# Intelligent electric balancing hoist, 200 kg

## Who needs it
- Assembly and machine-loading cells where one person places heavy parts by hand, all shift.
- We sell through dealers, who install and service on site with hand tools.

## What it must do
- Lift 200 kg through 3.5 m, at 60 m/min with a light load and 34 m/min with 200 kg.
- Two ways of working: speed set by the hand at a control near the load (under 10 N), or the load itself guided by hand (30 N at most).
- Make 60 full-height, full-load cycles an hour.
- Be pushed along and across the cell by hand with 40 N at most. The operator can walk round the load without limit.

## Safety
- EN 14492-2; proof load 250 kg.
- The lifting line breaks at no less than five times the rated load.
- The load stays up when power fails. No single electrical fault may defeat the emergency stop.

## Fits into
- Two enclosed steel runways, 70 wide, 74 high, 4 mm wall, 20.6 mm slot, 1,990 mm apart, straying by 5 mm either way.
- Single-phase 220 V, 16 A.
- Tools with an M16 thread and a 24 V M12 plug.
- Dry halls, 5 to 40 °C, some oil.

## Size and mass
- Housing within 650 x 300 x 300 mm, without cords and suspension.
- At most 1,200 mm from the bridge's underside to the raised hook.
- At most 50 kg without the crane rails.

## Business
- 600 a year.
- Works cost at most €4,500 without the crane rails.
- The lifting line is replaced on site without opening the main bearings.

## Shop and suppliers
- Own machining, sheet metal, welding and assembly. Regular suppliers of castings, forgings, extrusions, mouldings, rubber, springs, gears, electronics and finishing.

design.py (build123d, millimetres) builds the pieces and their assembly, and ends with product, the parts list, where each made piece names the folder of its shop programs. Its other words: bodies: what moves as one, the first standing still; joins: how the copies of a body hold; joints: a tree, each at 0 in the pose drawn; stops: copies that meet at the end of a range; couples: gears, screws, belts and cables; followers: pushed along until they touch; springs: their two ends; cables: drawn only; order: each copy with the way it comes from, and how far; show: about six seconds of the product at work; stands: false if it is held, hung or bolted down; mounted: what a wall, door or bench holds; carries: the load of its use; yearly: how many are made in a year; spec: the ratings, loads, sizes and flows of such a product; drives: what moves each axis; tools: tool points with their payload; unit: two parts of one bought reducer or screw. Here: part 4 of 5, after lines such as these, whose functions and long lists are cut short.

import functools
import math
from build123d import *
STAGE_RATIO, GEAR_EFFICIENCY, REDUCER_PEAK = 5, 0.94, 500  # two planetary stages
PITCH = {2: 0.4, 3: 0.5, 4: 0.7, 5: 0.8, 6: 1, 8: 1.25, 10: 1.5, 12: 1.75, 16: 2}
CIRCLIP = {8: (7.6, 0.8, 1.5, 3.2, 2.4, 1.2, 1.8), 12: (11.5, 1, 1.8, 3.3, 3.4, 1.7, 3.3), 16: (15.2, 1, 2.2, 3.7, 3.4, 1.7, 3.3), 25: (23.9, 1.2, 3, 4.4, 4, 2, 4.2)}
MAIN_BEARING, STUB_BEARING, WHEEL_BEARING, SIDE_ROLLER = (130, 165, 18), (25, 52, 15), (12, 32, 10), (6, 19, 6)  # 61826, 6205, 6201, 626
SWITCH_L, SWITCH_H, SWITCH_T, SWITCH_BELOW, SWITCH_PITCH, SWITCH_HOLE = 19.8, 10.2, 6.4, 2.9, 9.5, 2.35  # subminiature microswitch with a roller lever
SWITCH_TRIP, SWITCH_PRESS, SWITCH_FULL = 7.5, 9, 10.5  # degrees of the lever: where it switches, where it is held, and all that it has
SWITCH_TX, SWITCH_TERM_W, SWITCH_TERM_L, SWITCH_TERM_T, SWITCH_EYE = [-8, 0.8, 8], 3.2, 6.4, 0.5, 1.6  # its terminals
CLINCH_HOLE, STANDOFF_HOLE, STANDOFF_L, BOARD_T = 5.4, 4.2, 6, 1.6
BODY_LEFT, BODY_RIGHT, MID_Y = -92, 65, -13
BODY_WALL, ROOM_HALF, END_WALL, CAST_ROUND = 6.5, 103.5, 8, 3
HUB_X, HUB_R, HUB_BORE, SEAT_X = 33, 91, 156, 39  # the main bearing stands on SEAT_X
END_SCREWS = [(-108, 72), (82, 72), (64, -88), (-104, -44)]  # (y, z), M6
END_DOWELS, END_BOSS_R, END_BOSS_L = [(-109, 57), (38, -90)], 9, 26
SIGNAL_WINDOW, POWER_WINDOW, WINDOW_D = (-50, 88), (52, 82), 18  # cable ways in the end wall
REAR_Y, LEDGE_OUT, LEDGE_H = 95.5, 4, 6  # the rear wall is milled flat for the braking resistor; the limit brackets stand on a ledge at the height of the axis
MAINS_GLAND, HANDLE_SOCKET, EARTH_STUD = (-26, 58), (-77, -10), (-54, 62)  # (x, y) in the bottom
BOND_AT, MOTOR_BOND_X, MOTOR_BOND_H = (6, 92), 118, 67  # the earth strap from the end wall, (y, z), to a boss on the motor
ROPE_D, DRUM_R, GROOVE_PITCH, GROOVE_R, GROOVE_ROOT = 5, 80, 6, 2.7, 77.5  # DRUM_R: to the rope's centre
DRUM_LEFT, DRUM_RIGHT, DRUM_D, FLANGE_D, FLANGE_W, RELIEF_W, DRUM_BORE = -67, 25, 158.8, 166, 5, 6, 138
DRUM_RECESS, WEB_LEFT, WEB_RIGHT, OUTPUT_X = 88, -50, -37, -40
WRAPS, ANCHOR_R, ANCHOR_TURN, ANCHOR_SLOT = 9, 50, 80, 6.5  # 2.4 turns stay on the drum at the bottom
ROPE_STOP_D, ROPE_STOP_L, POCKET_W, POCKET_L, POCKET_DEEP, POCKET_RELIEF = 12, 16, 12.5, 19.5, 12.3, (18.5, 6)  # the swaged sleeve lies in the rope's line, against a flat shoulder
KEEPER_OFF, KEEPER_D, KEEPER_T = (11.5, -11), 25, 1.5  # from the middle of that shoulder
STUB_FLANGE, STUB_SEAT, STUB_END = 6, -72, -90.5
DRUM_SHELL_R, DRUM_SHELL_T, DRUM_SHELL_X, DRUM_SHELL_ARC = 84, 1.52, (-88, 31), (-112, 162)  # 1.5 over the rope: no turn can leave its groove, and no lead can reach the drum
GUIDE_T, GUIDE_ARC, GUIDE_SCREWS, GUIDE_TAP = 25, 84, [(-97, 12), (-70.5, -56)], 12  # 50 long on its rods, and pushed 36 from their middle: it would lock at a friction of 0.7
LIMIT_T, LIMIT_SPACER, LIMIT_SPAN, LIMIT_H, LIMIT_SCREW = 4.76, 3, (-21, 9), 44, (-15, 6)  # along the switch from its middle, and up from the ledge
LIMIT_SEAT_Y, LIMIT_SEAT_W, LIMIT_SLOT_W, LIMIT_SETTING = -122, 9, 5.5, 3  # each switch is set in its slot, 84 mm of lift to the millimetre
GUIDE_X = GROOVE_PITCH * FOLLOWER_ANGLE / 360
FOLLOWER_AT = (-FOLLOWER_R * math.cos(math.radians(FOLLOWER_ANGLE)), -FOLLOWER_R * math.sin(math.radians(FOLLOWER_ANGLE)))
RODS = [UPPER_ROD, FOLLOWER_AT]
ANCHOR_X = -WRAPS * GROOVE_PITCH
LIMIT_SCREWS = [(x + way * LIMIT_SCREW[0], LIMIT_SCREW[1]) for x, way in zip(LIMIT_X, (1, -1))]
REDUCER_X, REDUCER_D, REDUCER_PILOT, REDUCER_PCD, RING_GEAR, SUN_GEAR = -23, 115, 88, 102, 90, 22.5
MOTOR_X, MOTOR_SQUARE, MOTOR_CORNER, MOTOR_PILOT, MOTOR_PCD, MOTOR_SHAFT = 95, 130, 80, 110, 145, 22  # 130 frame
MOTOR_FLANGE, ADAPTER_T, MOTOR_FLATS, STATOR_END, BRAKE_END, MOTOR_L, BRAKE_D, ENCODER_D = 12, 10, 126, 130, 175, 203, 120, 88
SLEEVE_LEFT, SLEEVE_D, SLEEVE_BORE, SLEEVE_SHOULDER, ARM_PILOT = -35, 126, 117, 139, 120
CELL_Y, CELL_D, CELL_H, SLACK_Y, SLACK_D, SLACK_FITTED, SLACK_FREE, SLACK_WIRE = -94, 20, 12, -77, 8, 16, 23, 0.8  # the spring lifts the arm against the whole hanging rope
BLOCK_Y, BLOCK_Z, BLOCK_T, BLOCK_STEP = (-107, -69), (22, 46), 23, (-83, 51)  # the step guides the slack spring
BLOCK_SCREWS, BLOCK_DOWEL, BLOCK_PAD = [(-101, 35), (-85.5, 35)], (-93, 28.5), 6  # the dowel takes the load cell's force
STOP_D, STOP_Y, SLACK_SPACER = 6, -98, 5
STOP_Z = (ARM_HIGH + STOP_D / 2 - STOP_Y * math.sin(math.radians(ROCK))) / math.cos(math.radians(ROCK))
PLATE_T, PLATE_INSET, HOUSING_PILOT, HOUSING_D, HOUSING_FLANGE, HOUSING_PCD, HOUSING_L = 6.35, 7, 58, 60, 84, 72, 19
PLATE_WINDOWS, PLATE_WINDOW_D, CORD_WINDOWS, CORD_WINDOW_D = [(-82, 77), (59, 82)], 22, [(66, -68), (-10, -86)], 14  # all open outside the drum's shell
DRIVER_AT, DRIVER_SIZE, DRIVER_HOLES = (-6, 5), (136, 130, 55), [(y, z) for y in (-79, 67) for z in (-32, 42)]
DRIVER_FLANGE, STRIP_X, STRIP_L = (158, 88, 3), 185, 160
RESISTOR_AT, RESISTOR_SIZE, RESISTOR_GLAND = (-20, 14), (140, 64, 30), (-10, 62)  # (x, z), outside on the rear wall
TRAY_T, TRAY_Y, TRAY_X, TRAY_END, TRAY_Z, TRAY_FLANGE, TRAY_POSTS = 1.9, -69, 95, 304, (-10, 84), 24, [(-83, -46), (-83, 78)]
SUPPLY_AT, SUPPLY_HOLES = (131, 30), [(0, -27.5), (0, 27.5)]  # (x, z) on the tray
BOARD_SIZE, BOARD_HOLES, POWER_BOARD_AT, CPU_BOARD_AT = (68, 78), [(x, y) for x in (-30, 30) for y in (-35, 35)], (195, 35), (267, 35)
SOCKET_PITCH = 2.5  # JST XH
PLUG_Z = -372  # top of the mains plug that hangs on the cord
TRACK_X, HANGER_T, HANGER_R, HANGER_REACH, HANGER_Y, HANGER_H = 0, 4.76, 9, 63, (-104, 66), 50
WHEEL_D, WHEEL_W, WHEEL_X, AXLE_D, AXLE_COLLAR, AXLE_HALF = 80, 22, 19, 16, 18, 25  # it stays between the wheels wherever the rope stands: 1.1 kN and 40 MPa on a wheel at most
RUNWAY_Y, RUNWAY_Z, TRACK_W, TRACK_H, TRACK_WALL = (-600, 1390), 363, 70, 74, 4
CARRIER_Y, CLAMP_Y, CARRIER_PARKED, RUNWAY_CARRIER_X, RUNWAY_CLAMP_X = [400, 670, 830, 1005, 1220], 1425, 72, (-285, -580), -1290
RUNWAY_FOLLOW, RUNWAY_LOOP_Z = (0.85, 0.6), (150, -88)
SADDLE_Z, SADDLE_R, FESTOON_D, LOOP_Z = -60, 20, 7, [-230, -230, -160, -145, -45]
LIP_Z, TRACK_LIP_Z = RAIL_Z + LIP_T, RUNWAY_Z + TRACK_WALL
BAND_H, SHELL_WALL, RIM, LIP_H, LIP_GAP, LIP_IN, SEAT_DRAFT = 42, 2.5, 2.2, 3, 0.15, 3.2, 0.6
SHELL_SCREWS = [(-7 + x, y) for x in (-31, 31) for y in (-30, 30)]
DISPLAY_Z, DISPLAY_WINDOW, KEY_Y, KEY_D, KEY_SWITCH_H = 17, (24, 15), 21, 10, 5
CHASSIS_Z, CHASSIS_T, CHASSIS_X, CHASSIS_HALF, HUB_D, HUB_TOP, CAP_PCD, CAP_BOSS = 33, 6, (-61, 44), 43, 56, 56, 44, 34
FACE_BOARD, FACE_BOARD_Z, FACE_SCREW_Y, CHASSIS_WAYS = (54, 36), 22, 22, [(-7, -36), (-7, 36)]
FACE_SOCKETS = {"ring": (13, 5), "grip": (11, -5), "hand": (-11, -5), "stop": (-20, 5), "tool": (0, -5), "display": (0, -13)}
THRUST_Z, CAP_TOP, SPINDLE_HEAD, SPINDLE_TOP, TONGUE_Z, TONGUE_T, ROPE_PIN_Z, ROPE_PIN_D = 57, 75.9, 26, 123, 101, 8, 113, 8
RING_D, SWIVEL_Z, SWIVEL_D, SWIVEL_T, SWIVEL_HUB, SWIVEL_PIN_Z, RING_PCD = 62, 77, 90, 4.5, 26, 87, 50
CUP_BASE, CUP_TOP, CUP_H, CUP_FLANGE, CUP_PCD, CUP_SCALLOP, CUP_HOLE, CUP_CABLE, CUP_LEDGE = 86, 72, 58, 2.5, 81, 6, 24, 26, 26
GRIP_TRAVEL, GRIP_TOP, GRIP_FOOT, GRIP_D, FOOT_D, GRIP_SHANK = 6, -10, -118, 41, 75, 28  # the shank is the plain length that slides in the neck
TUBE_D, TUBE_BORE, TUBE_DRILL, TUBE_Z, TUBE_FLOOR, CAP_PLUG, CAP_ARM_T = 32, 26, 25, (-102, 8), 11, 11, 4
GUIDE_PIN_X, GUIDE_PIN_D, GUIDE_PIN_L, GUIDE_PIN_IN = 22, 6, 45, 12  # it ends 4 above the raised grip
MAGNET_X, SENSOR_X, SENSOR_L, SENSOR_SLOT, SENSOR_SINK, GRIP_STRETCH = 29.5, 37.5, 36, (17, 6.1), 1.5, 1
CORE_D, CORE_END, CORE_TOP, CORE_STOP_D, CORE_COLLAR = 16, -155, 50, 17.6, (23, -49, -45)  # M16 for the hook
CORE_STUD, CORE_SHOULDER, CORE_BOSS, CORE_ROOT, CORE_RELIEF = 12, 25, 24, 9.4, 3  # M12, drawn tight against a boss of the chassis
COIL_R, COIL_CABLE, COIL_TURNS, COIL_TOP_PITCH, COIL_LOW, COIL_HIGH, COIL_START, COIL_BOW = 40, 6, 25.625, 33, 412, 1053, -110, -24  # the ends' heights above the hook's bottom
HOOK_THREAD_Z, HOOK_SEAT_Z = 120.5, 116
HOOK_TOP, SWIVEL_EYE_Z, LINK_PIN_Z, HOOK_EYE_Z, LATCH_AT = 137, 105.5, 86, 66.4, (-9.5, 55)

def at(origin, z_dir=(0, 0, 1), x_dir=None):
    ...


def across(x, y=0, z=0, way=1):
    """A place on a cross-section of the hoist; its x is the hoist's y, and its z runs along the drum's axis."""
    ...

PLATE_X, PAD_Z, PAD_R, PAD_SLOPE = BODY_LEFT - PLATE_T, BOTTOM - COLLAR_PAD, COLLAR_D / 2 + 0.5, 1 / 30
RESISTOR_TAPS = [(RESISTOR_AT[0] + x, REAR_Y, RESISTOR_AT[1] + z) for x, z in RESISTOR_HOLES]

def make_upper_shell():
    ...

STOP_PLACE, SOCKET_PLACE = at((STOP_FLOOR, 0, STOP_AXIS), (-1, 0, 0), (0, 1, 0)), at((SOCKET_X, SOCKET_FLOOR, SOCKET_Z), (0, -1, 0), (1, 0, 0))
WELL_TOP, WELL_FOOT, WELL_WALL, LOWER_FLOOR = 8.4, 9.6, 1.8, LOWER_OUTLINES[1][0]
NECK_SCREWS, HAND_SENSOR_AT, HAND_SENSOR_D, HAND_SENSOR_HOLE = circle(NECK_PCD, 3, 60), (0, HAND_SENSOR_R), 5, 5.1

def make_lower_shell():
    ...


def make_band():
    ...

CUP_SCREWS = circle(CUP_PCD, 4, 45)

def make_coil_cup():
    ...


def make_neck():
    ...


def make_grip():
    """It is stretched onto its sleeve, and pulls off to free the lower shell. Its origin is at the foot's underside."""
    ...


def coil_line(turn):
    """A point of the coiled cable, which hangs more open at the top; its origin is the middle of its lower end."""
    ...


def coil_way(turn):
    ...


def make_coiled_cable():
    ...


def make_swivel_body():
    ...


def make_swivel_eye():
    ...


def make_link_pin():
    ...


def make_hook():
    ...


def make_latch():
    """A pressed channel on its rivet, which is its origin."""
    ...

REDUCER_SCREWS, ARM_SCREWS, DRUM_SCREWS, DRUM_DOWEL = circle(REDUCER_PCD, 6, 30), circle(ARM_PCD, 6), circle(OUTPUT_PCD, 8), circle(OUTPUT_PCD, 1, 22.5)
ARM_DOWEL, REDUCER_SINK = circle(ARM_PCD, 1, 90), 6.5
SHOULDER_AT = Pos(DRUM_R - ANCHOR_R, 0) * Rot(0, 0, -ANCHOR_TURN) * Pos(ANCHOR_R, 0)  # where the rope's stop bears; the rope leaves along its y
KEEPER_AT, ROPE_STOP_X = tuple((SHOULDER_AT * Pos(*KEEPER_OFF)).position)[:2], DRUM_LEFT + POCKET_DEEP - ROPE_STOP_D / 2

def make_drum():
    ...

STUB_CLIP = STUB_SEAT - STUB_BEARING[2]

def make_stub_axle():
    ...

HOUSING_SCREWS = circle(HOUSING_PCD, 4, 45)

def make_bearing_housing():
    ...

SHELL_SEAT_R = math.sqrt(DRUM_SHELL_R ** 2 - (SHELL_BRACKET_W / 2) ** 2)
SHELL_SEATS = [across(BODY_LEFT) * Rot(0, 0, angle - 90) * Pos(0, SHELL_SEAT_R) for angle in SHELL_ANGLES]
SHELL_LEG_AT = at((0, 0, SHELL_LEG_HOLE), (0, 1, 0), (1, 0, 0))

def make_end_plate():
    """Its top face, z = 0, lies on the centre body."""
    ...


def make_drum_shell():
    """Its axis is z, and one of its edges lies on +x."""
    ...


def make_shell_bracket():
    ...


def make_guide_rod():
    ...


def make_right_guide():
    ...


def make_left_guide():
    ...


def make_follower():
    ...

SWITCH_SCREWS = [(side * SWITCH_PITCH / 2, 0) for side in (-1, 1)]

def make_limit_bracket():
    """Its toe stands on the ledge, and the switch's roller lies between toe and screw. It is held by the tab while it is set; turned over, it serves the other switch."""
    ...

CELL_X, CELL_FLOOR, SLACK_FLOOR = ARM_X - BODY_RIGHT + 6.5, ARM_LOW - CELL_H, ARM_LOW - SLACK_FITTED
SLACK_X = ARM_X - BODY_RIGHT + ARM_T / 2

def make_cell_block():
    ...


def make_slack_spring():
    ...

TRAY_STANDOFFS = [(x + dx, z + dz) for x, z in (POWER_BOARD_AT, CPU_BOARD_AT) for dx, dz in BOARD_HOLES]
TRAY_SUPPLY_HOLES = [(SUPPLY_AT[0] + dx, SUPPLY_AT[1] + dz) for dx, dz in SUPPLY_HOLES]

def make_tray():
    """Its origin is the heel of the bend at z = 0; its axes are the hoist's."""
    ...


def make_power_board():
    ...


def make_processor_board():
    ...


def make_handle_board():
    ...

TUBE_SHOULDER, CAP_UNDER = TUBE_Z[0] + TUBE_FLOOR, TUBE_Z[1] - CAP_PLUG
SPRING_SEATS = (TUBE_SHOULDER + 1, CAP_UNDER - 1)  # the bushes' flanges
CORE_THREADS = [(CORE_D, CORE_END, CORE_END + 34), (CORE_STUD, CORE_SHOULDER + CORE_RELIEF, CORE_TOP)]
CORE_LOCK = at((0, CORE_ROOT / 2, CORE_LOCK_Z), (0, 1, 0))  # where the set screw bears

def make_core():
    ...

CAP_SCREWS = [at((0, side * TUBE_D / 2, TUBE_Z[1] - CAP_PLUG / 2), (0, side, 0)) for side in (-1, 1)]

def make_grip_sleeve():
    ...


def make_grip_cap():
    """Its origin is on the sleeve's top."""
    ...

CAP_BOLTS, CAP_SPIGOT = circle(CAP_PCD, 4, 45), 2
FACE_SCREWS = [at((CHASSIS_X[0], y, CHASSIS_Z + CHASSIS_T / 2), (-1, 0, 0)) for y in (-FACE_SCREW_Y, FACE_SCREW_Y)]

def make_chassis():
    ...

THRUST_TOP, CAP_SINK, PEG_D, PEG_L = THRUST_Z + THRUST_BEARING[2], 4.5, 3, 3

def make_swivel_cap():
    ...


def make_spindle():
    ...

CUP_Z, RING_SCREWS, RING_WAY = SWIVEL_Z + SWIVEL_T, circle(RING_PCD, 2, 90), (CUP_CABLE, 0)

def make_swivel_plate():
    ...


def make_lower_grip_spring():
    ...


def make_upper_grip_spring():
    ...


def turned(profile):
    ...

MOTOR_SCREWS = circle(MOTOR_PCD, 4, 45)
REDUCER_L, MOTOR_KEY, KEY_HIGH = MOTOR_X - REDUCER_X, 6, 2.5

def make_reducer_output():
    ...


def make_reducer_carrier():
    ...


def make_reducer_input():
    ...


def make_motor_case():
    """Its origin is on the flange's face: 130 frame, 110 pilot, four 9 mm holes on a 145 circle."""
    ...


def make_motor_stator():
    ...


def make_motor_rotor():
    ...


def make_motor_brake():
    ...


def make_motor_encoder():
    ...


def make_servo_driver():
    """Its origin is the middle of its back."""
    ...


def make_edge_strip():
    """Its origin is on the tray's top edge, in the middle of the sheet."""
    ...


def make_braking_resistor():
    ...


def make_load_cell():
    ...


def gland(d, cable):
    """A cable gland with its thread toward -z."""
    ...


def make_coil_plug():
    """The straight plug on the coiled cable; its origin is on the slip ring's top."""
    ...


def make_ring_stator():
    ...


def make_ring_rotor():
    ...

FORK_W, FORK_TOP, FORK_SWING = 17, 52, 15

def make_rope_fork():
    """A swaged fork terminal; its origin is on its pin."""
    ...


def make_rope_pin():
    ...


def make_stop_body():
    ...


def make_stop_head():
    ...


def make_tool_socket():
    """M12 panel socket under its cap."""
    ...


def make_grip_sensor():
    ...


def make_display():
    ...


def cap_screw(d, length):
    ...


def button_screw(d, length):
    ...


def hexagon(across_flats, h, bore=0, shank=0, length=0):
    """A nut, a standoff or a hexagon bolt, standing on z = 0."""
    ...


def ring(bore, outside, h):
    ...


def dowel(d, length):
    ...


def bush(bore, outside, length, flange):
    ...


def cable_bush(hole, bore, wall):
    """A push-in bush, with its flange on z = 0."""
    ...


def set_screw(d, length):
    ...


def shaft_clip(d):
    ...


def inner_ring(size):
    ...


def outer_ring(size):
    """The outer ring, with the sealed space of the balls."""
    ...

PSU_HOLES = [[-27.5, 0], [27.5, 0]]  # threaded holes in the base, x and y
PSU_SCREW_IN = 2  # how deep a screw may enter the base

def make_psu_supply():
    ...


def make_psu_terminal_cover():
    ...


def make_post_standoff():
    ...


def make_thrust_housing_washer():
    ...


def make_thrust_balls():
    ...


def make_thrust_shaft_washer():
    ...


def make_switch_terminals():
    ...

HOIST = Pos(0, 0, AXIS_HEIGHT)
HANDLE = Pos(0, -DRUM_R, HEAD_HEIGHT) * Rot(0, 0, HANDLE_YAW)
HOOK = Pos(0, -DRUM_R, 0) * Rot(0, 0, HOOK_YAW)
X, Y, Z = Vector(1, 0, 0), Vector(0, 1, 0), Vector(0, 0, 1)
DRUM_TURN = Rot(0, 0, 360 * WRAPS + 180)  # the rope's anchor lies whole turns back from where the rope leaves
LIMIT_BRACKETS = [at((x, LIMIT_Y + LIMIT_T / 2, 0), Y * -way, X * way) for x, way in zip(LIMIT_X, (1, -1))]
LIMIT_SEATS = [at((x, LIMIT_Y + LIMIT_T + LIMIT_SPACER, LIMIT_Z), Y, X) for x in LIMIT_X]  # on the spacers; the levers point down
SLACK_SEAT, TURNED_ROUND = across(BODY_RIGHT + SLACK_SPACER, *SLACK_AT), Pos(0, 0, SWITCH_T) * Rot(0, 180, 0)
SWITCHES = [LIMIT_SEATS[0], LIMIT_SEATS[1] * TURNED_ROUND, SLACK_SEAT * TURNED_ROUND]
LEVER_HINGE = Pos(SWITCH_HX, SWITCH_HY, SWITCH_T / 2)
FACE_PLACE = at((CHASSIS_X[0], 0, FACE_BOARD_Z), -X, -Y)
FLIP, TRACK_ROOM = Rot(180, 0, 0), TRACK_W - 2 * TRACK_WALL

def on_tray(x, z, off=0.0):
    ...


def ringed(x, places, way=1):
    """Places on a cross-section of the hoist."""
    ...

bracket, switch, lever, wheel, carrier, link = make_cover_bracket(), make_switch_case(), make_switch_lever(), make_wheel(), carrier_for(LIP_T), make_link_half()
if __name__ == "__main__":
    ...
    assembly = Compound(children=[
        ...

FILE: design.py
        HOIST * across(REDUCER_X) * DRUM_TURN * make_reducer_output(),  # Reducer output-1
        HOIST * across(REDUCER_X) * make_reducer_carrier(),  # Reducer first stage-1
        HOIST * across(REDUCER_X) * make_reducer_input(),  # Reducer input-1
        *[p * cap_screw(6, 16) for p in ringed(SLEEVE_LEFT + REDUCER_SINK, REDUCER_SCREWS, -1)],  # Reducer screw
        HOIST * across(MOTOR_X) * make_motor_case(),  # Motor case-1
        HOIST * across(MOTOR_X) * make_motor_stator(),  # Motor stator-1
        HOIST * across(MOTOR_X) * make_motor_rotor(),  # Motor rotor-1
        HOIST * across(MOTOR_X) * make_motor_brake(),  # Motor brake-1
        HOIST * across(MOTOR_X) * make_motor_encoder(),  # Motor encoder-1

        *[p * cap_screw(8, 20) for p in ringed(MOTOR_X + MOTOR_FLANGE, MOTOR_SCREWS)],  # Motor screw
        HOIST * across(BODY_RIGHT) * make_cell_block(),  # Cell block-1
        *[p * cap_screw(6, 35) for p in ringed(BODY_RIGHT + BLOCK_T, BLOCK_SCREWS)],  # Block screw
        HOIST * across(BODY_RIGHT + BLOCK_T - 35, *BLOCK_DOWEL) * dowel(6, 35),  # Block dowel-1
        HOIST * Pos(BODY_RIGHT + CELL_X, CELL_Y, CELL_FLOOR) * make_load_cell(),  # Load cell-1
        HOIST * Pos(BODY_RIGHT + SLACK_X, SLACK_Y, SLACK_FLOOR) * make_slack_spring(),  # Slack spring-1
        HOIST * across(BODY_RIGHT - END_WALL, STOP_Y, STOP_Z) * dowel(STOP_D, 24),  # Stop dowel-1
        *[HOIST * p * switch for p in SWITCHES],  # Switch case
        *[HOIST * p * make_switch_terminals() for p in SWITCHES],  # Switch terminals
        *[HOIST * p * LEVER_HINGE * Rot(0, 0, -pressed) * LEVER_HINGE.inverse() * lever for p, pressed in zip(SWITCHES, (0, 0, SWITCH_PRESS))],  # Switch lever
        *[HOIST * SLACK_SEAT * Pos(*p, -SLACK_SPACER) * ring(2.2, 4, SLACK_SPACER) for p in SWITCH_SCREWS],  # Switch spacer
        *[HOIST * SLACK_SEAT * Pos(*p, SWITCH_T) * cap_screw(2, 16) for p in SWITCH_SCREWS],  # Slack switch screw
        *[HOIST * seat * Pos(*p, -LIMIT_SPACER) * ring(2.2, 4, LIMIT_SPACER) for seat in LIMIT_SEATS for p in SWITCH_SCREWS],  # Limit spacer
        *[HOIST * seat * Pos(*p, SWITCH_T) * cap_screw(2, 12) for seat in LIMIT_SEATS for p in SWITCH_SCREWS],  # Limit switch screw
        *[HOIST * p * make_limit_bracket() for p in LIMIT_BRACKETS],  # Limit bracket
        *[HOIST * at((x, LIMIT_SEAT_Y, z), -Y) * button_screw(4, 10) for x, z in LIMIT_SCREWS],  # Limit bracket screw

        HOIST * across(0) * DRUM_TURN * make_drum(),  # Drum-1
        *[HOIST * across(OUTPUT_X - 8) * DRUM_TURN * Pos(*p) * dowel(6, 24) for p in DRUM_DOWEL],  # Drum dowel
        *[p * cap_screw(6, 30) for p in ringed(WEB_LEFT - STUB_FLANGE, DRUM_SCREWS, -1)],  # Drum screw
        HOIST * across(ROPE_STOP_X) * DRUM_TURN * SHOULDER_AT * Rot(90, 0, 0) * ring(ROPE_D, ROPE_STOP_D, ROPE_STOP_L),  # Rope stop-1
        HOIST * across(DRUM_LEFT) * DRUM_TURN * Pos(*KEEPER_AT) * FLIP * ring(5.3, KEEPER_D, KEEPER_T),  # Keeper washer-1
        HOIST * across(DRUM_LEFT - KEEPER_T) * DRUM_TURN * Pos(*KEEPER_AT) * FLIP * button_screw(5, 10),  # Keeper screw-1
        HOIST * across(WEB_LEFT) * make_stub_axle(),  # Stub axle-1
        HOIST * across(STUB_CLIP) * inner_ring(STUB_BEARING),  # Stub bearing inner-1
        HOIST * across(STUB_CLIP) * outer_ring(STUB_BEARING),  # Stub bearing outer-1
        HOIST * across(STUB_CLIP - CIRCLIP[25][1]) * shaft_clip(25),  # Stub circlip-1
        HOIST * across(GUIDE_X) * make_right_guide(),  # Right guide-1
        HOIST * across(GUIDE_X) * make_left_guide(),  # Left guide-1
        HOIST * across(GUIDE_X, *FOLLOWER_AT) * make_follower(),  # Groove follower-1
        *[p * button_screw(4, 35) for p in ringed(GUIDE_X - GUIDE_T, GUIDE_SCREWS, -1)],  # Guide screw
        *[p * make_guide_rod() for p in ringed(HUB_X, RODS)],  # Guide rod
        HOIST * across(0) * Rot(0, 0, DRUM_SHELL_ARC[0]) * make_drum_shell(),  # Drum shell-1
        *[HOIST * seat * make_shell_bracket() for seat in SHELL_SEATS],  # Shell bracket
        *[HOIST * seat * SHELL_LEG_AT * Pos(0, 0, DRUM_SHELL_R + DRUM_SHELL_T - SHELL_SEAT_R) * button_screw(4, 8) for seat in SHELL_SEATS],  # Drum shell screw

        HOIST * across(BODY_LEFT) * make_end_plate(),  # End plate-1
        *[p * cap_screw(6, 20) for p in ringed(PLATE_X, END_SCREWS, -1)],  # Plate screw
        *[p * dowel(6, 18) for p in ringed(BODY_LEFT - 6, END_DOWELS)],  # Plate dowel
        *[p * cable_bush(PLATE_WINDOW_D, 19, PLATE_T) for p in ringed(BODY_LEFT, PLATE_WINDOWS)],  # Cable bush
        *[p * cable_bush(CORD_WINDOW_D, 11.5, PLATE_T) for p in ringed(BODY_LEFT, CORD_WINDOWS)],  # Cord bush
        *[p * turned([(16.4, 1), (20.4, 1), (20.4, 0), (WINDOW_D + 0.06, 0), (WINDOW_D + 0.06, -END_WALL), (16.4, -END_WALL)]) for p in ringed(BODY_RIGHT, (SIGNAL_WINDOW, POWER_WINDOW))],  # Wall bush
        HOIST * across(BODY_LEFT) * make_bearing_housing(),  # Bearing housing-1
        *[p * button_screw(5, 12) for p in ringed(BODY_LEFT + 6, HOUSING_SCREWS)],  # Housing screw
        HOIST * at((PLATE_X, *DRIVER_AT), -X, -Y) * make_servo_driver(),  # Servo driver-1
        *[p * button_screw(4, 8) for p in ringed(PLATE_X - DRIVER_FLANGE[2], DRIVER_HOLES, -1)],  # Driver screw
        HOIST * at((RESISTOR_AT[0], REAR_Y, RESISTOR_AT[1]), Y, X) * make_braking_resistor(),  # Braking resistor-1
        *[HOIST * at(place, Y) * Pos(0, 0, 2) * button_screw(4, 8) for place in RESISTOR_TAPS],  # Resistor screw
        HOIST * at((RESISTOR_GLAND[0], REAR_Y, RESISTOR_GLAND[1]), Y) * gland(12, 4.2),  # Resistor gland-1
        *[p * make_post_standoff() for p in ringed(BODY_RIGHT, TRAY_POSTS)],  # Tray post
        HOIST * Pos(TRAY_X, TRAY_Y, 0) * make_tray(),  # Tray-1
        HOIST * Pos(STRIP_X, TRAY_Y - TRAY_T / 2, TRAY_Z[1]) * make_edge_strip(),  # Edge strip-1
        *[p * button_screw(5, 10) for p in ringed(TRAY_X + TRAY_T, TRAY_POSTS)],  # Tray screw
        on_tray(*SUPPLY_AT, TRAY_T) * Rot(0, 0, 90) * make_psu_supply(),  # Power supply-1
        on_tray(*SUPPLY_AT, TRAY_T) * Rot(0, 0, 90) * make_psu_terminal_cover(),  # Supply terminal cover-1
        *[on_tray(*p) * FLIP * ring(3.2, 7, 0.5) for p in TRAY_SUPPLY_HOLES],  # Supply washer
        *[on_tray(*p, -0.5) * FLIP * button_screw(3, 4) for p in TRAY_SUPPLY_HOLES],  # Supply screw
        *[on_tray(*p) * ring(3, STANDOFF_HOLE, STANDOFF_L) for p in TRAY_STANDOFFS],  # Board standoff
        on_tray(*POWER_BOARD_AT, STANDOFF_L) * make_power_board(),  # Power board-1
        on_tray(*CPU_BOARD_AT, STANDOFF_L) * make_processor_board(),  # Processor board-1
        *[on_tray(*p, STANDOFF_L + BOARD_T) * button_screw(3, 6) for p in TRAY_STANDOFFS],  # Board screw

        Pos(0, -DRUM_R, COIL_LOW) * make_coiled_cable(),  # Coiled cable-1
        HANDLE * Pos(0, 0, ROPE_PIN_Z) * make_rope_fork(),  # Rope fork-1
        HANDLE * at((0, -FORK_W / 2, ROPE_PIN_Z), Y) * make_rope_pin(),  # Rope pin-1
        HANDLE * at((0, FORK_W / 2 + 0.15, ROPE_PIN_Z), Y) * shaft_clip(8),  # Rope pin circlip-1
        HANDLE * make_spindle(),  # Spindle-1
        HANDLE * make_swivel_plate(),  # Swivel plate-1
        HANDLE * at((0, -12, SWIVEL_PIN_Z), Y) * ring(2.4, 4, 24),  # Swivel pin-1
        HANDLE * Pos(0, 0, CUP_Z) * make_coil_cup(),  # Coil cup-1
        *[HANDLE * Pos(*p, CUP_Z + CUP_FLANGE) * button_screw(3, 6) for p in CUP_SCREWS],  # Cup screw
        HANDLE * Pos(CUP_CABLE, 0, CUP_Z + CUP_LEDGE) * turned([(6.1, 2), (9.6, 2), (9.6, 0), (7.9, 0), (7.9, -2.1), (8.8, -2.1), (7.4, -5), (6.1, -5)]),  # Coil relief-1
        HANDLE * Pos(*RING_WAY, SWIVEL_Z) * make_coil_plug(),  # Coil plug-1
        HANDLE * make_ring_rotor(),  # Slip ring rotor-1
        HANDLE * make_ring_stator(),  # Slip ring stator-1
        *[HANDLE * Pos(*p, CUP_Z) * button_screw(3, 8) for p in RING_SCREWS],  # Slip ring screw
        HANDLE * Pos(0, 0, THRUST_TOP) * FLIP * make_thrust_shaft_washer(),  # Thrust bearing shaft washer-1
        HANDLE * Pos(0, 0, THRUST_TOP) * FLIP * make_thrust_balls(),  # Thrust bearing balls-1
        HANDLE * Pos(0, 0, THRUST_TOP) * FLIP * make_thrust_housing_washer(),  # Thrust bearing housing washer-1
        HANDLE * make_swivel_cap(),  # Swivel cap-1
        HANDLE * Pos(0, 0, CAP_TOP) * bush(15, 17, 9, 23),  # Swivel bush-1
        *[HANDLE * Pos(*p, THRUST_TOP - CAP_SINK) * cap_screw(4, 16) for p in CAP_BOLTS],  # Swivel cap screw
        HANDLE * make_chassis(),  # Chassis-1
        HANDLE * make_core(),  # Core-1
        HANDLE * CORE_LOCK * Pos(0, 0, 10) * set_screw(4, 10),  # Core set screw-1
        HANDLE * make_upper_shell(),  # Upper shell-1
        HANDLE * make_band(),  # Band-1
        HANDLE * make_lower_shell(),  # Lower shell-1
        *[HANDLE * at((*p, CHASSIS_Z + CHASSIS_T), -Z) * turned([(4, 0), (5, 0), (5, -6), (4, -6)]) for p in SHELL_SCREWS],  # Shell insert
        *[HANDLE * at((*p, CHASSIS_Z - SHELL_WALL), -Z) * cap_screw(4, 14) for p in SHELL_SCREWS],  # Shell screw
        HANDLE * STOP_PLACE * make_stop_body(),  # Emergency stop body-1
        HANDLE * STOP_PLACE * make_stop_head(),  # Emergency stop head-1
        HANDLE * STOP_PLACE * Pos(0, 0, -SHELL_WALL - 3) * ring(16, 20, 3),  # Emergency stop nut-1
        HANDLE * SOCKET_PLACE * make_tool_socket(),  # Tool socket-1
        HANDLE * SOCKET_PLACE * Pos(0, 0, -5.3) * hexagon(14, 3, 12),  # Tool socket nut-1
        HANDLE * FACE_PLACE * make_handle_board(),  # Handle board-1
        HANDLE * FACE_PLACE * Pos(0, DISPLAY_Z - FACE_BOARD_Z, BOARD_T) * make_display(),  # Display-1
        *[HANDLE * p * Pos(0, 0, BOARD_T) * button_screw(3, 8) for p in FACE_SCREWS],  # Handle board screw
        HANDLE * Pos(SENSOR_X, 0, CHASSIS_Z + SENSOR_SINK) * make_grip_sensor(),  # Grip sensor-1
        HANDLE * Pos(SENSOR_X, 0, CHASSIS_Z + CHASSIS_T) * button_screw(3, 10),  # Sensor screw-1
        HANDLE * Pos(GUIDE_PIN_X, 0, CHASSIS_Z + GUIDE_PIN_IN - GUIDE_PIN_L) * dowel(GUIDE_PIN_D, GUIDE_PIN_L),  # Grip guide pin-1
        HANDLE * Pos(0, 0, LOWER_FLOOR) * make_neck(),  # Neck-1
        *[HANDLE * Pos(*p, LOWER_FLOOR + SHELL_WALL) * button_screw(3, 10) for p in NECK_SCREWS],  # Neck screw
        HANDLE * Pos(*HAND_SENSOR_AT, LOWER_FLOOR - 10) * dowel(HAND_SENSOR_D, 16),  # Hand sensor-1
        HANDLE * make_grip_sleeve(),  # Grip sleeve-1
        HANDLE * Pos(0, 0, GRIP_FOOT) * make_grip(),  # Grip-1
        *[HANDLE * p * bush(16, 18, 12, 24) for p in (Pos(0, 0, TUBE_SHOULDER), Pos(0, 0, CAP_UNDER) * FLIP)],  # Grip bush
        HANDLE * Pos(0, 0, TUBE_Z[1]) * make_grip_cap(),  # Grip cap-1
        HANDLE * Pos(MAGNET_X, 0, TUBE_Z[1]) * dowel(4, CAP_ARM_T),  # Grip magnet-1
        *[HANDLE * p * button_screw(3, 6) for p in CAP_SCREWS],  # Grip cap screw
        HANDLE * Pos(0, 0, SPRING_SEATS[0]) * make_lower_grip_spring(),  # Lower grip spring-1
        HANDLE * Pos(0, 0, CORE_COLLAR[2]) * make_upper_grip_spring(),  # Upper grip spring-1
        HOOK * Pos(0, 0, HOOK_TOP) * hexagon(24, 14.8, 16),  # Lock nut-1
        HOOK * make_swivel_body(),  # Hook swivel body-1
        HOOK * make_swivel_eye(),  # Hook swivel eye-1
        HOOK * Pos(0, 0, LINK_PIN_Z) * link,  # Upper link half-1
        HOOK * Pos(0, 0, LINK_PIN_Z) * FLIP * link,  # Lower link half-1
        HOOK * at((0, 0, LINK_PIN_Z), Y) * make_link_pin(),  # Link pin-1
        HOOK * make_hook(),  # Hook-1
        HOOK * Pos(LATCH_AT[0], 0, LATCH_AT[1]) * make_latch(),  # Hook latch-1
    ])


# ================================================================ the product
def spot(frame, *p):
    return [round(v, 3) for v in (frame * Pos(*p)).position]


def way(frame, *v):
    return [round(c, 4) for c in ((frame * Pos(*v)).position - frame.position).normalized()]


def copies(name, count, first=1):
    return [f"{name}-{k}" for k in range(first, first + count)]


def one(*names):
    return [f"{name}-1" for name in names]


def made(name, material, finish, **more):
    return {name: {"folder": name.lower().replace(" ", "_"), "material": material, "finish": finish, **more}}


def unit(bought, material, finish, grams, **more):
    return {"bought": bought, "material": material, "finish": finish, "grams": grams, **more}


def thread(d, start, end, male=False, pitch=None):
    return {"male": male, "d": d, "pitch": pitch or PITCH[d], "from": list(start), "to": list(end)}


def holes(d, places, z0, z1):
    return [thread(d, (*p, z0), (*p, z1)) for p in places]


def put(names, toward=None, travel=40, **more):
    return {"put": [names] if isinstance(names, str) else names, **({"from": list(toward), "travel": travel} if toward else {}), **more}


def group(name, *steps):
    return {"group": name, "steps": list(steps)}


def joint(name, kind, on, moves, place, axis, limits=None, **more):
    return {"name": name, "type": kind, "on": on, "moves": moves, "at": place, "axis": list(axis), **({"range": list(limits)} if limits else {}), **more}


def run(body, frame, *stops):
    """Points of a cable on one body: x, y, z and the direction."""
    return [[body, spot(frame, *s[:3]), way(frame, *s[3:])] for s in stops]


def cable(d, finish, *runs):
    return {"d": d, "finish": finish, "through": [p for points in runs for p in points]}


def socket(board_at, place, *direction, pin=(0, 0)):
    """Where a lead ends on a socket of a board on the tray; pin counts pitches from the socket's middle."""
    return (board_at[0] + place[0] + SOCKET_PITCH * pin[0], TRAY_Y - STANDOFF_L - BOARD_T - 8, board_at[1] + place[1] + SOCKET_PITCH * pin[1], *direction)


def face_socket(name, aside=0):
    """Where a lead ends on a socket behind the handle board."""
    return (CHASSIS_X[0] + 6.5, aside - FACE_SOCKETS[name][0], FACE_BOARD_Z + FACE_SOCKETS[name][1], -1, 0, 0)


def festoon(shift):
    """One core of the flat cable, from the runway's clamp over all saddles to the socket."""
    over, track_over, x, y = LIP_Z + SADDLE_Z + SADDLE_R + FESTOON_D / 2 + 0.1, TRACK_LIP_Z + SADDLE_Z + SADDLE_R + FESTOON_D / 2 + 0.1, TRACK_X + shift, RUNWAY_Y[1] + shift
    r = SADDLE_R + FESTOON_D / 2 + 0.1
    points = run("runways", HOIST, (RUNWAY_CLAMP_X - 35, y, track_over, 1, 0, 0), (RUNWAY_CLAMP_X, y, track_over, 1, 0, 0))
    for k, behind in ((1, RUNWAY_CLAMP_X), (0, RUNWAY_CARRIER_X[1])):
        points += run(f"runway carrier {k + 1}", HOIST, ((behind + RUNWAY_CARRIER_X[k]) / 2, y, RUNWAY_LOOP_Z[k], 1, 0, 0), (RUNWAY_CARRIER_X[k], y, track_over, 1, 0, 0))
    points += run("bridge", HOIST, (-170, y + 40, 135, 1, 0.4, -0.6), (-60, CLAMP_Y + 110 + shift, over - 20, 1, 0.2, 0.1), (x, CLAMP_Y + 50, over, 0, -1, 0), (x, CLAMP_Y, over, 0, -1, 0))
    for k in reversed(range(len(CARRIER_Y))):
        here, behind = CARRIER_Y[k], [*CARRIER_Y, CLAMP_Y][k + 1]
        points += run(f"carrier {k + 2}" if k + 1 < len(CARRIER_Y) else "bridge", HOIST, (x, behind - r - 6, over - r - 20, 0, -0.12, -1))
        points += run(f"carrier {k + 1}", HOIST, (x, (here + behind) / 2 + 30, LOOP_Z[k] + 36, 0, -0.15, -1), (x, (here + behind) / 2, LOOP_Z[k], 0, -1, 0), (x, (here + behind) / 2 - 30, LOOP_Z[k] + 36, 0, -0.15, 1),
                      (x, here + r + 6, over - r - 20, 0, -0.12, 1), (x, here, over, 0, -1, 0))
    points += run("carrier 1", HOIST, (x, CARRIER_Y[0] - r - 14, over - r - 20, 0, -0.4, -1))
    return points + run("hoist", HOIST, (x - 10, 190, PLUG_Z + 70, 0, -0.35, -1), (MAINS_GLAND[0] + shift, MAINS_GLAND[1] + 70, PLUG_Z - 60, 0, -1, -0.5), (MAINS_GLAND[0] + shift, MAINS_GLAND[1] + 14, PLUG_Z - 68, 0, -1, 0))


def wraps():
    """The rope from its stop round the drum to where it leaves."""
    angles = [k * math.pi / 4 for k in range(WRAPS * 8 + 1)]
    return (run("drum", HOIST * across(0) * DRUM_TURN * SHOULDER_AT, (0, -ROPE_STOP_L, ROPE_STOP_X, 0, 1, 0), (0, 0, ROPE_STOP_X, 0, 1, 0))
            + run("drum", HOIST, *[(ANCHOR_X + GROOVE_PITCH * a / 2 / math.pi, -DRUM_R * math.cos(a), -DRUM_R * math.sin(a), GROOVE_PITCH / 2 / math.pi / DRUM_R, math.sin(a), -math.cos(a)) for a in angles]))


def coil_end(turn, body, sign):
    return run(body, Pos(0, -DRUM_R, COIL_LOW), (*coil_line(turn), *(coil_way(turn) * sign)))


def through_body(y, z, plate_y, plate_z):
    """From the end plate's window along the roof to the end wall's window."""
    return [(PLATE_X - 2, plate_y, plate_z, 1, 0, 0), (BODY_LEFT + 12, plate_y, plate_z, 1, 0, 0), (HUB_X - 22, y, z - 4, 1, 0, 0.1), (HUB_X + 12, y, z, 1, 0, 0), (BODY_RIGHT + 4, y, z, 1, 0, 0)]


MOTOR = "AC servo motor 130 frame, 220 V 1.3 kW, 8.3 N m at 1500 rpm, 3000 rpm at most, with 24 V 10 W spring brake and absolute encoder"
REDUCER = "planetary reducer 115 frame, two stages 25:1, flange output 80, 260 N m"
SWIVEL_HOOK = "G80 ball-bearing swivel hook M16 with connecting link and safety latch, 500 kg"
STOP_BUTTON = "emergency stop button 16 mm, 23 mm head, twist release, 2 NC, 24 V 3 A, short body with lead and plug"
MICROSWITCH = "subminiature microswitch with lever, roller, 20 x 10, 5 A, solder"
FAN = "axial fan 80 x 80 x 25, 24 V, 64 m3/h"
SLIP_RING = "flat through-bore slip ring 34 x 62, 8 circuits, 24 V 2 A, with a socket in its rotor"
CONNECTOR = "inline mains plug and socket 250 V 16 A, locking"
SUPPLY = "enclosed power supply 24 V 25 W, 1.1 A, 78 x 51 x 28"
THRUST = "thrust ball bearing 51102, 15 x 28 x 9"
BEARING_61826 = "thin section bearing 61826-2RZ, 130 x 165 x 18, radial, 37.7 kN"  # gap seals: rubbing ones would drag more than the slack spring gives
RATIO, ROLL = STAGE_RATIO ** 2, 360 / math.pi / WHEEL_D
DRIVER_TERMINALS, DRIVER_TOP = PLATE_X - DRIVER_SIZE[2] + 11, DRIVER_AT[1] + DRIVER_SIZE[1] / 2 - 12
FACE_X, FACE_Y = way(HANDLE, -1, 0, 0), way(HANDLE, 0, 1, 0)
BACK_Y = way(HANDLE, 0, -1, 0)
SWITCH_PARTS, THRUST_PARTS = ("case", "terminals", "lever"), one("Thrust bearing shaft washer", "Thrust bearing balls", "Thrust bearing housing washer")
CARRIERS, SWITCH_TAB = range(1, len(CARRIER_Y) + 1), -SWITCH_BELOW - SWITCH_TERM_L

product = {
    "name": "Intelligent electric balancing hoist, 200 kg",
    "yearly": 600,
    "pieces": {
        **made("Centre body", "aluminium A356", "#26262a paint"),
        **made("Short cover", "ABS V0", "#1f202b plastic"),
        **made("Long cover", "ABS V0", "#1f202b plastic"),
        **made("Cover bracket", "steel DC01", "zinc steel"),
        **made("Collar", "PA6", "#d8d6cc plastic"),
        **made("Wear ring", "HDPE", "white plastic"),  # UHMW polyethylene
        **made("End plate", "aluminium 6061-T6", "aluminium"),
        **made("Bearing housing", "aluminium 6061-T6", "aluminium"),
        **made("Drive sleeve", "steel C45", "blackened steel"),
        **made("Reaction arm", "structural steel S355", "zinc steel"),
        **made("Cell block", "aluminium 6061-T6", "aluminium"),
        **made("Slack spring", "spring steel", "steel"),
        **made("Drum", "aluminium 6061-T6", "grey anodised aluminium"),
        **made("Drum shell", "galvanised steel DX51D", "zinc steel"),
        **made("Shell bracket", "steel DC01", "zinc steel"),
        **made("Stub axle", "steel C45", "blackened steel"),
        **made("Guide rod", "stainless steel 303", "stainless steel"),
        **made("Right guide", "acetal (POM)", "white plastic"),
        **made("Left guide", "acetal (POM)", "white plastic"),
        **made("Groove follower", "phosphor bronze", "bronze"),
        **made("Limit bracket", "mild steel S235", "zinc steel"),
        **made("Tray", "galvanised steel DX51D", "zinc steel"),
        **made("Power board", "FR4", "green plastic"),
        **made("Processor board", "FR4", "green plastic"),
        **made("Handle board", "FR4", "green plastic"),
        **made("Hanger angle", "structural steel S355", "#26262a paint"),
        **made("Hanger pin", "alloy steel 42CrMo4", "blackened steel"),
        **made("Trolley plate", "structural steel S355", "blackened steel"),
        **made("Axle", "alloy steel 42CrMo4", "blackened steel"),
        **made("Wheel", "acetal (POM)", "#e4dfcf plastic"),
        **made("Bridge rail", "aluminium 6063-T6", "aluminium"),
        **made("Upper shell", "PC-ABS", "#e8901a plastic"),
        **made("Lower shell", "PC-ABS", "#e8901a plastic"),
        **made("Band", "rubber NBR", "black rubber"),
        **made("Coil cup", "PC-ABS", "black plastic"),
        **made("Neck", "PA6", "black plastic"),
        **made("Grip", "rubber NBR", "black rubber"),
        **made("Grip sleeve", "aluminium 6061-T6", "aluminium"),
        **made("Grip cap", "aluminium 6061-T6", "aluminium"),
        **made("Lower grip spring", "stainless steel 304", "stainless steel"),
        **made("Upper grip spring", "stainless steel 304", "stainless steel"),
        **made("Core", "alloy steel 42CrMo4", "bright steel", threads=[thread(d, (0, 0, a), (0, 0, b), True) for d, a, b in CORE_THREADS]),
        **made("Chassis", "aluminium 7075-T6", "aluminium", threads=[thread(CORE_STUD, (0, 0, CORE_SHOULDER), (0, 0, CORE_TOP))]),
        **made("Swivel cap", "alloy steel 42CrMo4", "blackened steel"),
        **made("Spindle", "alloy steel 42CrMo4", "blackened steel"),
        **made("Swivel plate", "aluminium 6061-T6", "black paint"),

        "Motor case": unit(MOTOR, "aluminium", "black paint", 2300, threads=[thread(5, (0, MOTOR_BOND_H, MOTOR_BOND_X - MOTOR_X), (0, MOTOR_BOND_H - 9, MOTOR_BOND_X - MOTOR_X))]),
        "Motor stator": unit(MOTOR, "copper", "copper", 3900),
        "Motor rotor": unit(MOTOR, "steel", "steel", 2300),
        "Motor brake": unit(MOTOR, "steel", "zinc steel", 1400),
        "Motor encoder": unit(MOTOR, "pbt", "green plastic", 100),
        "Reducer case": unit(REDUCER, "steel", "blackened steel", 4100, threads=holes(6, REDUCER_SCREWS, 0, 14) + holes(8, MOTOR_SCREWS, REDUCER_L, REDUCER_L - ADAPTER_T)),
        "Reducer output": unit(REDUCER, "steel", "ground steel", 1900, threads=holes(6, DRUM_SCREWS, OUTPUT_X - REDUCER_X, OUTPUT_X - REDUCER_X + 16)),
        "Reducer first stage": unit(REDUCER, "steel", "ground steel", 700),
        "Reducer input": unit(REDUCER, "steel", "ground steel", 300),
        "Main bearing outer": unit(BEARING_61826, "bearing steel 100Cr6", "ground steel", 600),
        "Main bearing inner": unit(BEARING_61826, "bearing steel 100Cr6", "ground steel", 300),
        **{f"{name} bearing {side}": {"bought": f"BEARING {size}"} for name, size in (("Stub", 6205), ("Wheel", 6201)) for side in ("inner", "outer")},
        **{name: {"bought": "BEARING 626"} for name in ("Side roller", "Counter roller")},
        "Thrust bearing shaft washer": unit(THRUST, "bearing steel 100Cr6", "ground steel", 9.1),
        "Thrust bearing balls": unit(THRUST, "bearing steel 100Cr6 balls in a pressed steel cage", "bright steel", 6),
        "Thrust bearing housing washer": unit(THRUST, "bearing steel 100Cr6", "ground steel", 8.9),
        "Swivel bush": unit("flanged plain bush 15 x 17 x 9, flange 23, plastic", "filled pa6", "dark grey plastic", 1),
        "Grip bush": unit("flanged composite bush 16 x 18 x 12, flange 24", "mild steel strip with sintered bronze and PTFE lining", "tin-plated steel", 6.29),
        "Servo driver": unit("servo driver 220 V single phase 1.5 kW, 10 A, 28 A peak, with its own fan, RS-485, two-channel safe torque off, brake output, limit inputs and braking chopper", "aluminium", "dark grey paint", 1400),
        "Braking resistor": unit("braking resistor 40 ohm 200 W, 2 kW for 5 s, in a finned aluminium case IP65, with thermal cut-out", "aluminium", "aluminium", 450),
        "Fan frame": unit(FAN, "pbt", "black plastic", 43.5),
        "Fan rotor": unit(FAN, "pbt", "black plastic", 30),
        "Fan leads": unit(FAN, "copper", "red plastic", 0.18),

        "Power supply": unit(SUPPLY, "aluminium", "aluminium", 170, threads=holes(3, PSU_HOLES, 0, PSU_SCREW_IN)),
        "Supply terminal cover": unit(SUPPLY, "pc", "clear", 1),
        "Breaker": unit("snap-in rocker switch with thermal circuit breaker, 2 pole, 250 V 16 A", "pa6", "black plastic", 30),
        "Load cell": unit("button compression load cell 20 x 12, 500 kg, 150% safe overload, 2 mV/V", "stainless steel", "stainless steel", 28),
        "Switch case": unit(MICROSWITCH, "pbt", "black plastic", 1.3),
        "Switch terminals": unit(MICROSWITCH, "brass", "silver-plated", 0.28),
        "Switch lever": unit(MICROSWITCH, "stainless steel 301", "stainless steel", 0.25),
        "Mains gland": unit("cable gland M16 x 1.5 for 5 to 9 mm", "pa6", "black plastic", 7, threads=[thread(16, (0, 0, 0), (0, 0, -8), True, 1.5)]),
        "Resistor gland": unit("cable gland M12 x 1.5 for 3 to 6.5 mm", "pa6", "black plastic", 4, threads=[thread(12, (0, 0, 0), (0, 0, -8), True, 1.5)]),
        "Handle socket": unit("circular connector M12 A, 8 pins, panel socket with M16 x 1.5 thread and lead, 30 V 2 A", "brass", "black paint", 18, threads=[thread(16, (0, 0, 0), (0, 0, -8), True, 1.5), thread(12, (0, 0, 6), (0, 0, 14), True, 1)]),
        "Handle plug": unit("circular connector M12 A, 8 pins, angled plug, 30 V 2 A", "pa6", "black plastic", 16, threads=[thread(12, (0, 0, 6), (0, 0, 14), False, 1)]),
        "Coil plug": unit("circular push-in plug 7.6 mm, 8 pins, 30 V 2 A", "pa6", "black plastic", 3),
        "Coil clip": unit("nylon P-clip 6 mm, 10 wide, M4, black", "pa6", "black plastic", 0.65, flexible=True),
        "Earth terminal": unit("ring terminal M5 for 1.5 mm2", "copper", "tin", 1.1),
        "Mains plug": unit(CONNECTOR, "pa6", "black plastic", 35),
        "Mains coupling ring": unit(CONNECTOR, "pa6", "#dcd8c8 plastic", 15),
        "Mains socket": unit(CONNECTOR, "pa6", "black plastic", 45),
        "Coiled cable": unit("retractile coiled cable PUR 8 x 0.25 mm2, coil 86 across, stretches to 4.2 m", "TPU", "black rubber", 330),
        "Rope stop": unit("swaged barrel stop 12 x 16 for 5 mm wire rope", "stainless steel", "stainless steel", 12),
        "Rope fork": unit("swaged fork terminal for 5 mm wire rope, 8 mm pin, 16 kN", "stainless steel", "stainless steel", 55),
        "Rope pin": unit("clevis pin 8 x 20 with circlip groove", "stainless steel", "stainless steel", 10),
        "Slip ring stator": unit(SLIP_RING, "pbt", "black plastic", 25),
        "Slip ring rotor": unit(SLIP_RING, "pbt", "black plastic", 25, threads=holes(3, RING_SCREWS, SWIVEL_Z, SWIVEL_Z - 5)),
        "Emergency stop body": unit(STOP_BUTTON, "pa6", "black plastic", 9, threads=[thread(16, (0, 0, 0), (0, 0, -9), True, 1)]),
        "Emergency stop head": unit(STOP_BUTTON, "pa6", "#c8321e plastic", 4),
        "Emergency stop nut": unit(STOP_BUTTON.replace("emergency stop button", "fixing ring M16 x 1 of the emergency stop button"), "pa6", "grey plastic", 1, threads=[thread(16, (0, 0, 0), (0, 0, 3), False, 1)]),
        "Tool socket": unit("circular connector M12 A, 4 pins, panel, 24 V 4 A, with cap, lead and plug", "pa6", "black plastic", 12, threads=[thread(12, (0, 0, 0), (0, 0, -14), True, 1)]),
        "Tool socket nut": unit("panel nut M12 x 1", "brass", "nickel", 1.3, threads=[thread(12, (0, 0, 0), (0, 0, 3), False, 1)]),
        "Display": unit("OLED display module 0.96 in, I2C, 5 V", "glass", "black plastic", 4),
        "Grip sensor": unit("contactless linear Hall position sensor, 20 mm, 5 V", "pbt", "black plastic", 6, threads=holes(3, [(0, 0)], 0, -7)),
        "Hand sensor": unit("reflective photoelectric sensor 5 mm, 5 V, range 60 mm", "stainless steel", "stainless steel", 3),
        "Grip magnet": {"bought": "MAGNET 4x4"},
        "Hook swivel body": unit(SWIVEL_HOOK, "alloy steel", "#9c1c30 paint", 95, threads=holes(CORE_D, [(0, 0)], HOOK_TOP, HOOK_THREAD_Z)),
        "Hook swivel eye": unit(SWIVEL_HOOK, "alloy steel", "#9c1c30 paint", 55),
        **{f"{side} link half": unit(SWIVEL_HOOK, "alloy steel", "#d8921e paint", 18) for side in ("Upper", "Lower")},
        "Link pin": unit(SWIVEL_HOOK, "alloy steel", "zinc steel", 8),
        "Hook": unit(SWIVEL_HOOK, "alloy steel", "#d8921e paint", 85),
        "Hook latch": unit(SWIVEL_HOOK, "steel", "zinc steel", 4),
        "Runway": unit("enclosed steel crane track with truss, 250 kg, 2.16 m, with a bolted splice", "steel", "#24456f paint", 28100),
        "End truck": unit("end truck for enclosed track, 250 kg, with four ball-bearing wheels and side rollers", "steel", "#24456f paint", 3600),
        "Floating end truck": unit("floating end truck for enclosed track, 250 kg, with four ball-bearing wheels", "steel", "#24456f paint", 3500),
        "Buffer": unit("rubber buffer sleeve 24 x 10.5 x 62", "rubber", "black rubber", 26),
        "Rail buffer": unit("rubber buffer sleeve 24 x 10.5 x 85", "rubber", "black rubber", 36),
        "Festoon carrier": unit("festoon carrier for aluminium rail, four wheels", "pa6", "light grey plastic", 100),
        "Runway carrier": unit("festoon carrier for steel track, four wheels", "pa6", "light grey plastic", 100),
        "Bridge cable clamp": unit("festoon end clamp for aluminium rail", "pa6", "light grey plastic", 70),
        "Runway cable clamp": unit("festoon end clamp for steel track", "pa6", "yellow plastic", 70),
        "Tray post": unit("male-female hexagon standoff M5 x 30 + 8, 8 across flats, brass", "brass", "brass", 13.87, threads=[thread(5, (0, 0, -1.2), (0, 0, -8), True), thread(5, (0, 0, 30), (0, 0, 20))]),
        "Switch spacer": unit("spacer sleeve 2.2 x 4 x 5", "aluminium", "aluminium", 0.1),
        "Limit spacer": unit("spacer sleeve 2.2 x 4 x 3", "aluminium", "aluminium", 0.07),
        "Rail spacer": unit("spacer tube 10.5 x 16 x 96", "aluminium", "aluminium", 30),
        "Counter spacer": unit("spacer sleeve 6.2 x 10 x 22", "steel", "zinc steel", 8.3),
        "Wall bush": unit("push-in cable bushing for an 18 mm hole, 16.4 mm bore", "pa6", "black plastic", 0.5),
        "Edge strip": unit("clip-on edge protector for 2 mm sheet, 160 long", "pvc", "black plastic", 5),
        "Coil relief": unit("snap-in strain relief bush for 6 mm cable, 8 mm hole", "pa6", "black plastic", 0.3),
        "Grip guide pin": unit("hardened dowel pin ISO 8734 6 x 45", "steel", "ground steel", 10),
        "Wheel circlip": unit("bore circlip DIN 472 32 x 1.2, groove 33.7 x 1.3", "spring steel", "blackened spring steel", 2.3, flexible=True),
        "Cable bush": unit("push-in cable bushing for a 22 mm hole, 19 mm bore", "pa6", "black plastic", 1.1),
        "Cord bush": unit("push-in cable bushing for a 14 mm hole, 11.5 mm bore", "pa6", "black plastic", 0.6),
        "Keeper washer": unit("large or penny washer M5, 25 x 1.5, zinc steel", "steel", "zinc steel", 5.5),
        "Swivel pin": unit("slotted spring pin ISO 8752 4 x 24", "spring steel", "blackened steel", 1.4),
        "Bore circlip": unit("bore circlip, flat snap ring SB 165 x 2.5", "spring steel", "blackened spring steel", 49, flexible=True),
        "Sleeve circlip": unit("shaft circlip, flat snap ring SW 130 x 2.5", "spring steel", "blackened spring steel", 39, flexible=True),
        **{name: unit(f"shaft circlip DIN 471 {d} x {CIRCLIP[d][1]}, groove {CIRCLIP[d][0]} x {slot}", "spring steel", "blackened spring steel", grams, flexible=True)
           for name, d, slot, grams in (("Stub circlip", 25, 1.3, 1.838), ("Pin circlip", 16, 1.1, 0.756), ("Axle circlip", 12, 1.1, 0.496), ("Rope pin circlip", 8, 0.9, 0.235))},
        **{name: {"bought": size, "finish": "blackened steel"} for size, names in {
            "ISO7380 M4x8": ("Cover screw", "Clip screw"), "TAPPING 5.5x13": ("Fan screw",), "ISO7380 M4x10": ("Limit bracket screw",), "ISO4762 M8x20": ("Hanger screw", "Motor screw"), "ISO4762 M4x14": ("Shell screw",)}.items() for name in names},
        **{name: {"bought": size} for size, names in {
            "ISO4762 M2x12": ("Limit switch screw",), "ISO4762 M2x16": ("Slack switch screw",), "ISO4762 M4x16": ("Swivel cap screw",), "ISO4762 M6x16": ("Roller screw", "Reducer screw"),
            "ISO4762 M6x20": ("Plate screw",), "ISO4762 M6x30": ("Drum screw",), "ISO4762 M6x35": ("Block screw",), "ISO4762 M6x80": ("Counter screw",), "ISO7040 M6": ("Counter nut",), "ISO4026 M4x10": ("Core set screw",),
            "ISO7380 M3x4": ("Supply screw",), "ISO7089 M3": ("Supply washer",), "ISO7380 M3x6": ("Board screw", "Cup screw", "Grip cap screw"), "ISO7380 M3x8": ("Slip ring screw", "Handle board screw"), "ISO7380 M3x10": ("Sensor screw", "Neck screw"),
            "ISO7380 M4x8": ("Bracket screw", "Resistor screw", "Driver screw", "Drum shell screw"), "ISO7380 M4x35": ("Guide screw",),
            "ISO7380 M5x8": ("Bond screw",), "ISO7380 M5x10": ("Keeper screw", "Tray screw"), "ISO7380 M5x12": ("Housing screw",), "ISO7380 M5x16": ("Collar screw", "Earth stud", "Arm screw"),
            "ISO4017 M10x90": ("Runway stop bolt",), "ISO4017 M10x110": ("Rail stop bolt",), "ISO4017 M10x120": ("Truck bolt",), "ISO7040 M10": ("Crane nut",),
            "ISO4017 M4x20": ("Slack striker",), "ISO4032 M4": ("Striker nut",), "ISO7040 M5": ("Earth nut",), "ISO4032 M16": ("Lock nut",), "ISO7089 M6": ("Roller washer",), "CLINCH M4": ("Clinch nut",), "STANDOFF M3x6": ("Board standoff",), "INSERT M4x6": ("Shell insert",),
            "ISO2338 4x16": ("Arm dowel",), "ISO2338 6x18": ("Plate dowel",), "ISO2338 6x24": ("Stop dowel", "Drum dowel"), "ISO2338 6x35": ("Block dowel",)}.items() for name in names},
    },
    "bodies": {
        "runways": copies("Runway", 2) + copies("Buffer", 4) + copies("Runway stop bolt", 4) + copies("Crane nut", 4) + one("Runway cable clamp"),
        "bridge": one("Bridge rail", "Bridge cable clamp", "End truck", "Floating end truck") + copies("Rail buffer", 2) + copies("Rail stop bolt", 2) + copies("Truck bolt", 4) + copies("Rail spacer", 4) + copies("Crane nut", 6, 5),
        **{f"carrier {k}": [f"Festoon carrier-{k}"] for k in CARRIERS},
        **{f"runway carrier {k}": [f"Runway carrier-{k}"] for k in (1, 2)},
        "hoist": one("Trolley plate", "Counter screw", "Counter nut", "Centre body", "Short cover", "Long cover", "Fan frame", "Fan leads", "Breaker", "Collar", "Wear ring", "Mains gland", "Resistor gland", "Handle socket", "Handle plug",
                     "Coil clip", "Clip screw", "Earth stud", "Earth nut", "Bond screw", "Main bearing outer", "Bore circlip", "Cell block", "Block dowel", "Load cell", "Slack spring", "Stop dowel", "Stub bearing outer", "End plate",
                     "Drum shell", "Bearing housing", "Servo driver", "Braking resistor", "Tray", "Edge strip", "Power supply", "Supply terminal cover", "Power board", "Processor board", "Coiled cable")
        + [c for name, count in {"Axle": 2, "Wheel bearing inner": 4, "Axle circlip": 4, "Roller washer": 2, "Side roller": 2, "Roller screw": 2, "Counter spacer": 2, "Counter roller": 2, "Hanger angle": 2, "Hanger screw": 4,
                                 "Hanger pin": 2, "Pin circlip": 2, "Cover bracket": 8, "Shell bracket": 4, "Clinch nut": 12, "Bracket screw": 12, "Cover screw": 8, "Drum shell screw": 4, "Fan screw": 4, "Collar screw": 3, "Block screw": 2,
                                 "Switch case": 3, "Switch terminals": 3, "Switch spacer": 2, "Slack switch screw": 2, "Limit bracket": 2, "Limit spacer": 4, "Limit switch screw": 4, "Limit bracket screw": 2, "Earth terminal": 2,
                                 "Guide rod": 2, "Plate screw": 4, "Plate dowel": 2, "Wall bush": 2, "Cable bush": 2, "Cord bush": 2, "Housing screw": 4, "Driver screw": 4, "Resistor screw": 4,
                                 "Tray post": 2, "Tray screw": 2, "Supply washer": 2, "Supply screw": 2, "Board standoff": 8, "Board screw": 8}.items() for c in copies(name, count)],
        "fan": one("Fan rotor"),
        "plug": one("Mains plug", "Mains coupling ring", "Mains socket"),
        **{f"wheel {k}": [f"Wheel-{k}", f"Wheel bearing outer-{k}", f"Wheel circlip-{k}"] for k in range(1, 5)},
        "drive": one("Drive sleeve", "Main bearing inner", "Sleeve circlip", "Reaction arm", "Slack striker", "Striker nut", "Arm dowel", "Reducer case", "Motor case", "Motor stator", "Motor brake", "Motor encoder")
        + copies("Arm screw", 6) + copies("Reducer screw", 6) + copies("Motor screw", 4) + ["Earth terminal-3", "Bond screw-2"],
        "drum": one("Drum", "Reducer output", "Drum dowel", "Rope stop", "Keeper washer", "Keeper screw", "Stub axle", "Stub bearing inner", "Stub circlip") + copies("Drum screw", 8),
        "first stage": one("Reducer first stage"),
        "rotor": one("Motor rotor", "Reducer input"),
        "guide": one("Right guide", "Left guide", "Groove follower") + copies("Guide screw", 2),
        "top limit": ["Switch lever-1"], "bottom limit": ["Switch lever-2"], "slack switch": ["Switch lever-3"],
        "rope end": one("Rope fork", "Rope pin", "Rope pin circlip"),
        "swivel": one("Spindle", "Swivel plate", "Swivel pin", "Coil cup", "Coil relief", "Coil plug", "Slip ring rotor", "Thrust bearing shaft washer") + copies("Cup screw", 4) + copies("Slip ring screw", 2),
        "handle": one("Chassis", "Core", "Core set screw", "Swivel cap", "Swivel bush", "Thrust bearing housing washer", "Slip ring stator", "Upper shell", "Band", "Lower shell", "Emergency stop body", "Emergency stop nut", "Tool socket",
                      "Tool socket nut", "Handle board", "Display", "Grip sensor", "Sensor screw", "Grip guide pin", "Neck", "Hand sensor", "Lock nut", "Hook swivel body", "Lower grip spring", "Upper grip spring")
        + copies("Swivel cap screw", 4) + copies("Shell insert", 4) + copies("Shell screw", 4) + copies("Handle board screw", 2) + copies("Neck screw", 3),
        "thrust balls": one("Thrust bearing balls"),
        "stop button": one("Emergency stop head"),
        "grip": one("Grip sleeve", "Grip", "Grip cap", "Grip magnet") + copies("Grip bush", 2) + copies("Grip cap screw", 2),
        "hook": one("Hook swivel eye", "Upper link half", "Lower link half", "Link pin", "Hook"),
        "latch": one("Hook latch"),
    },
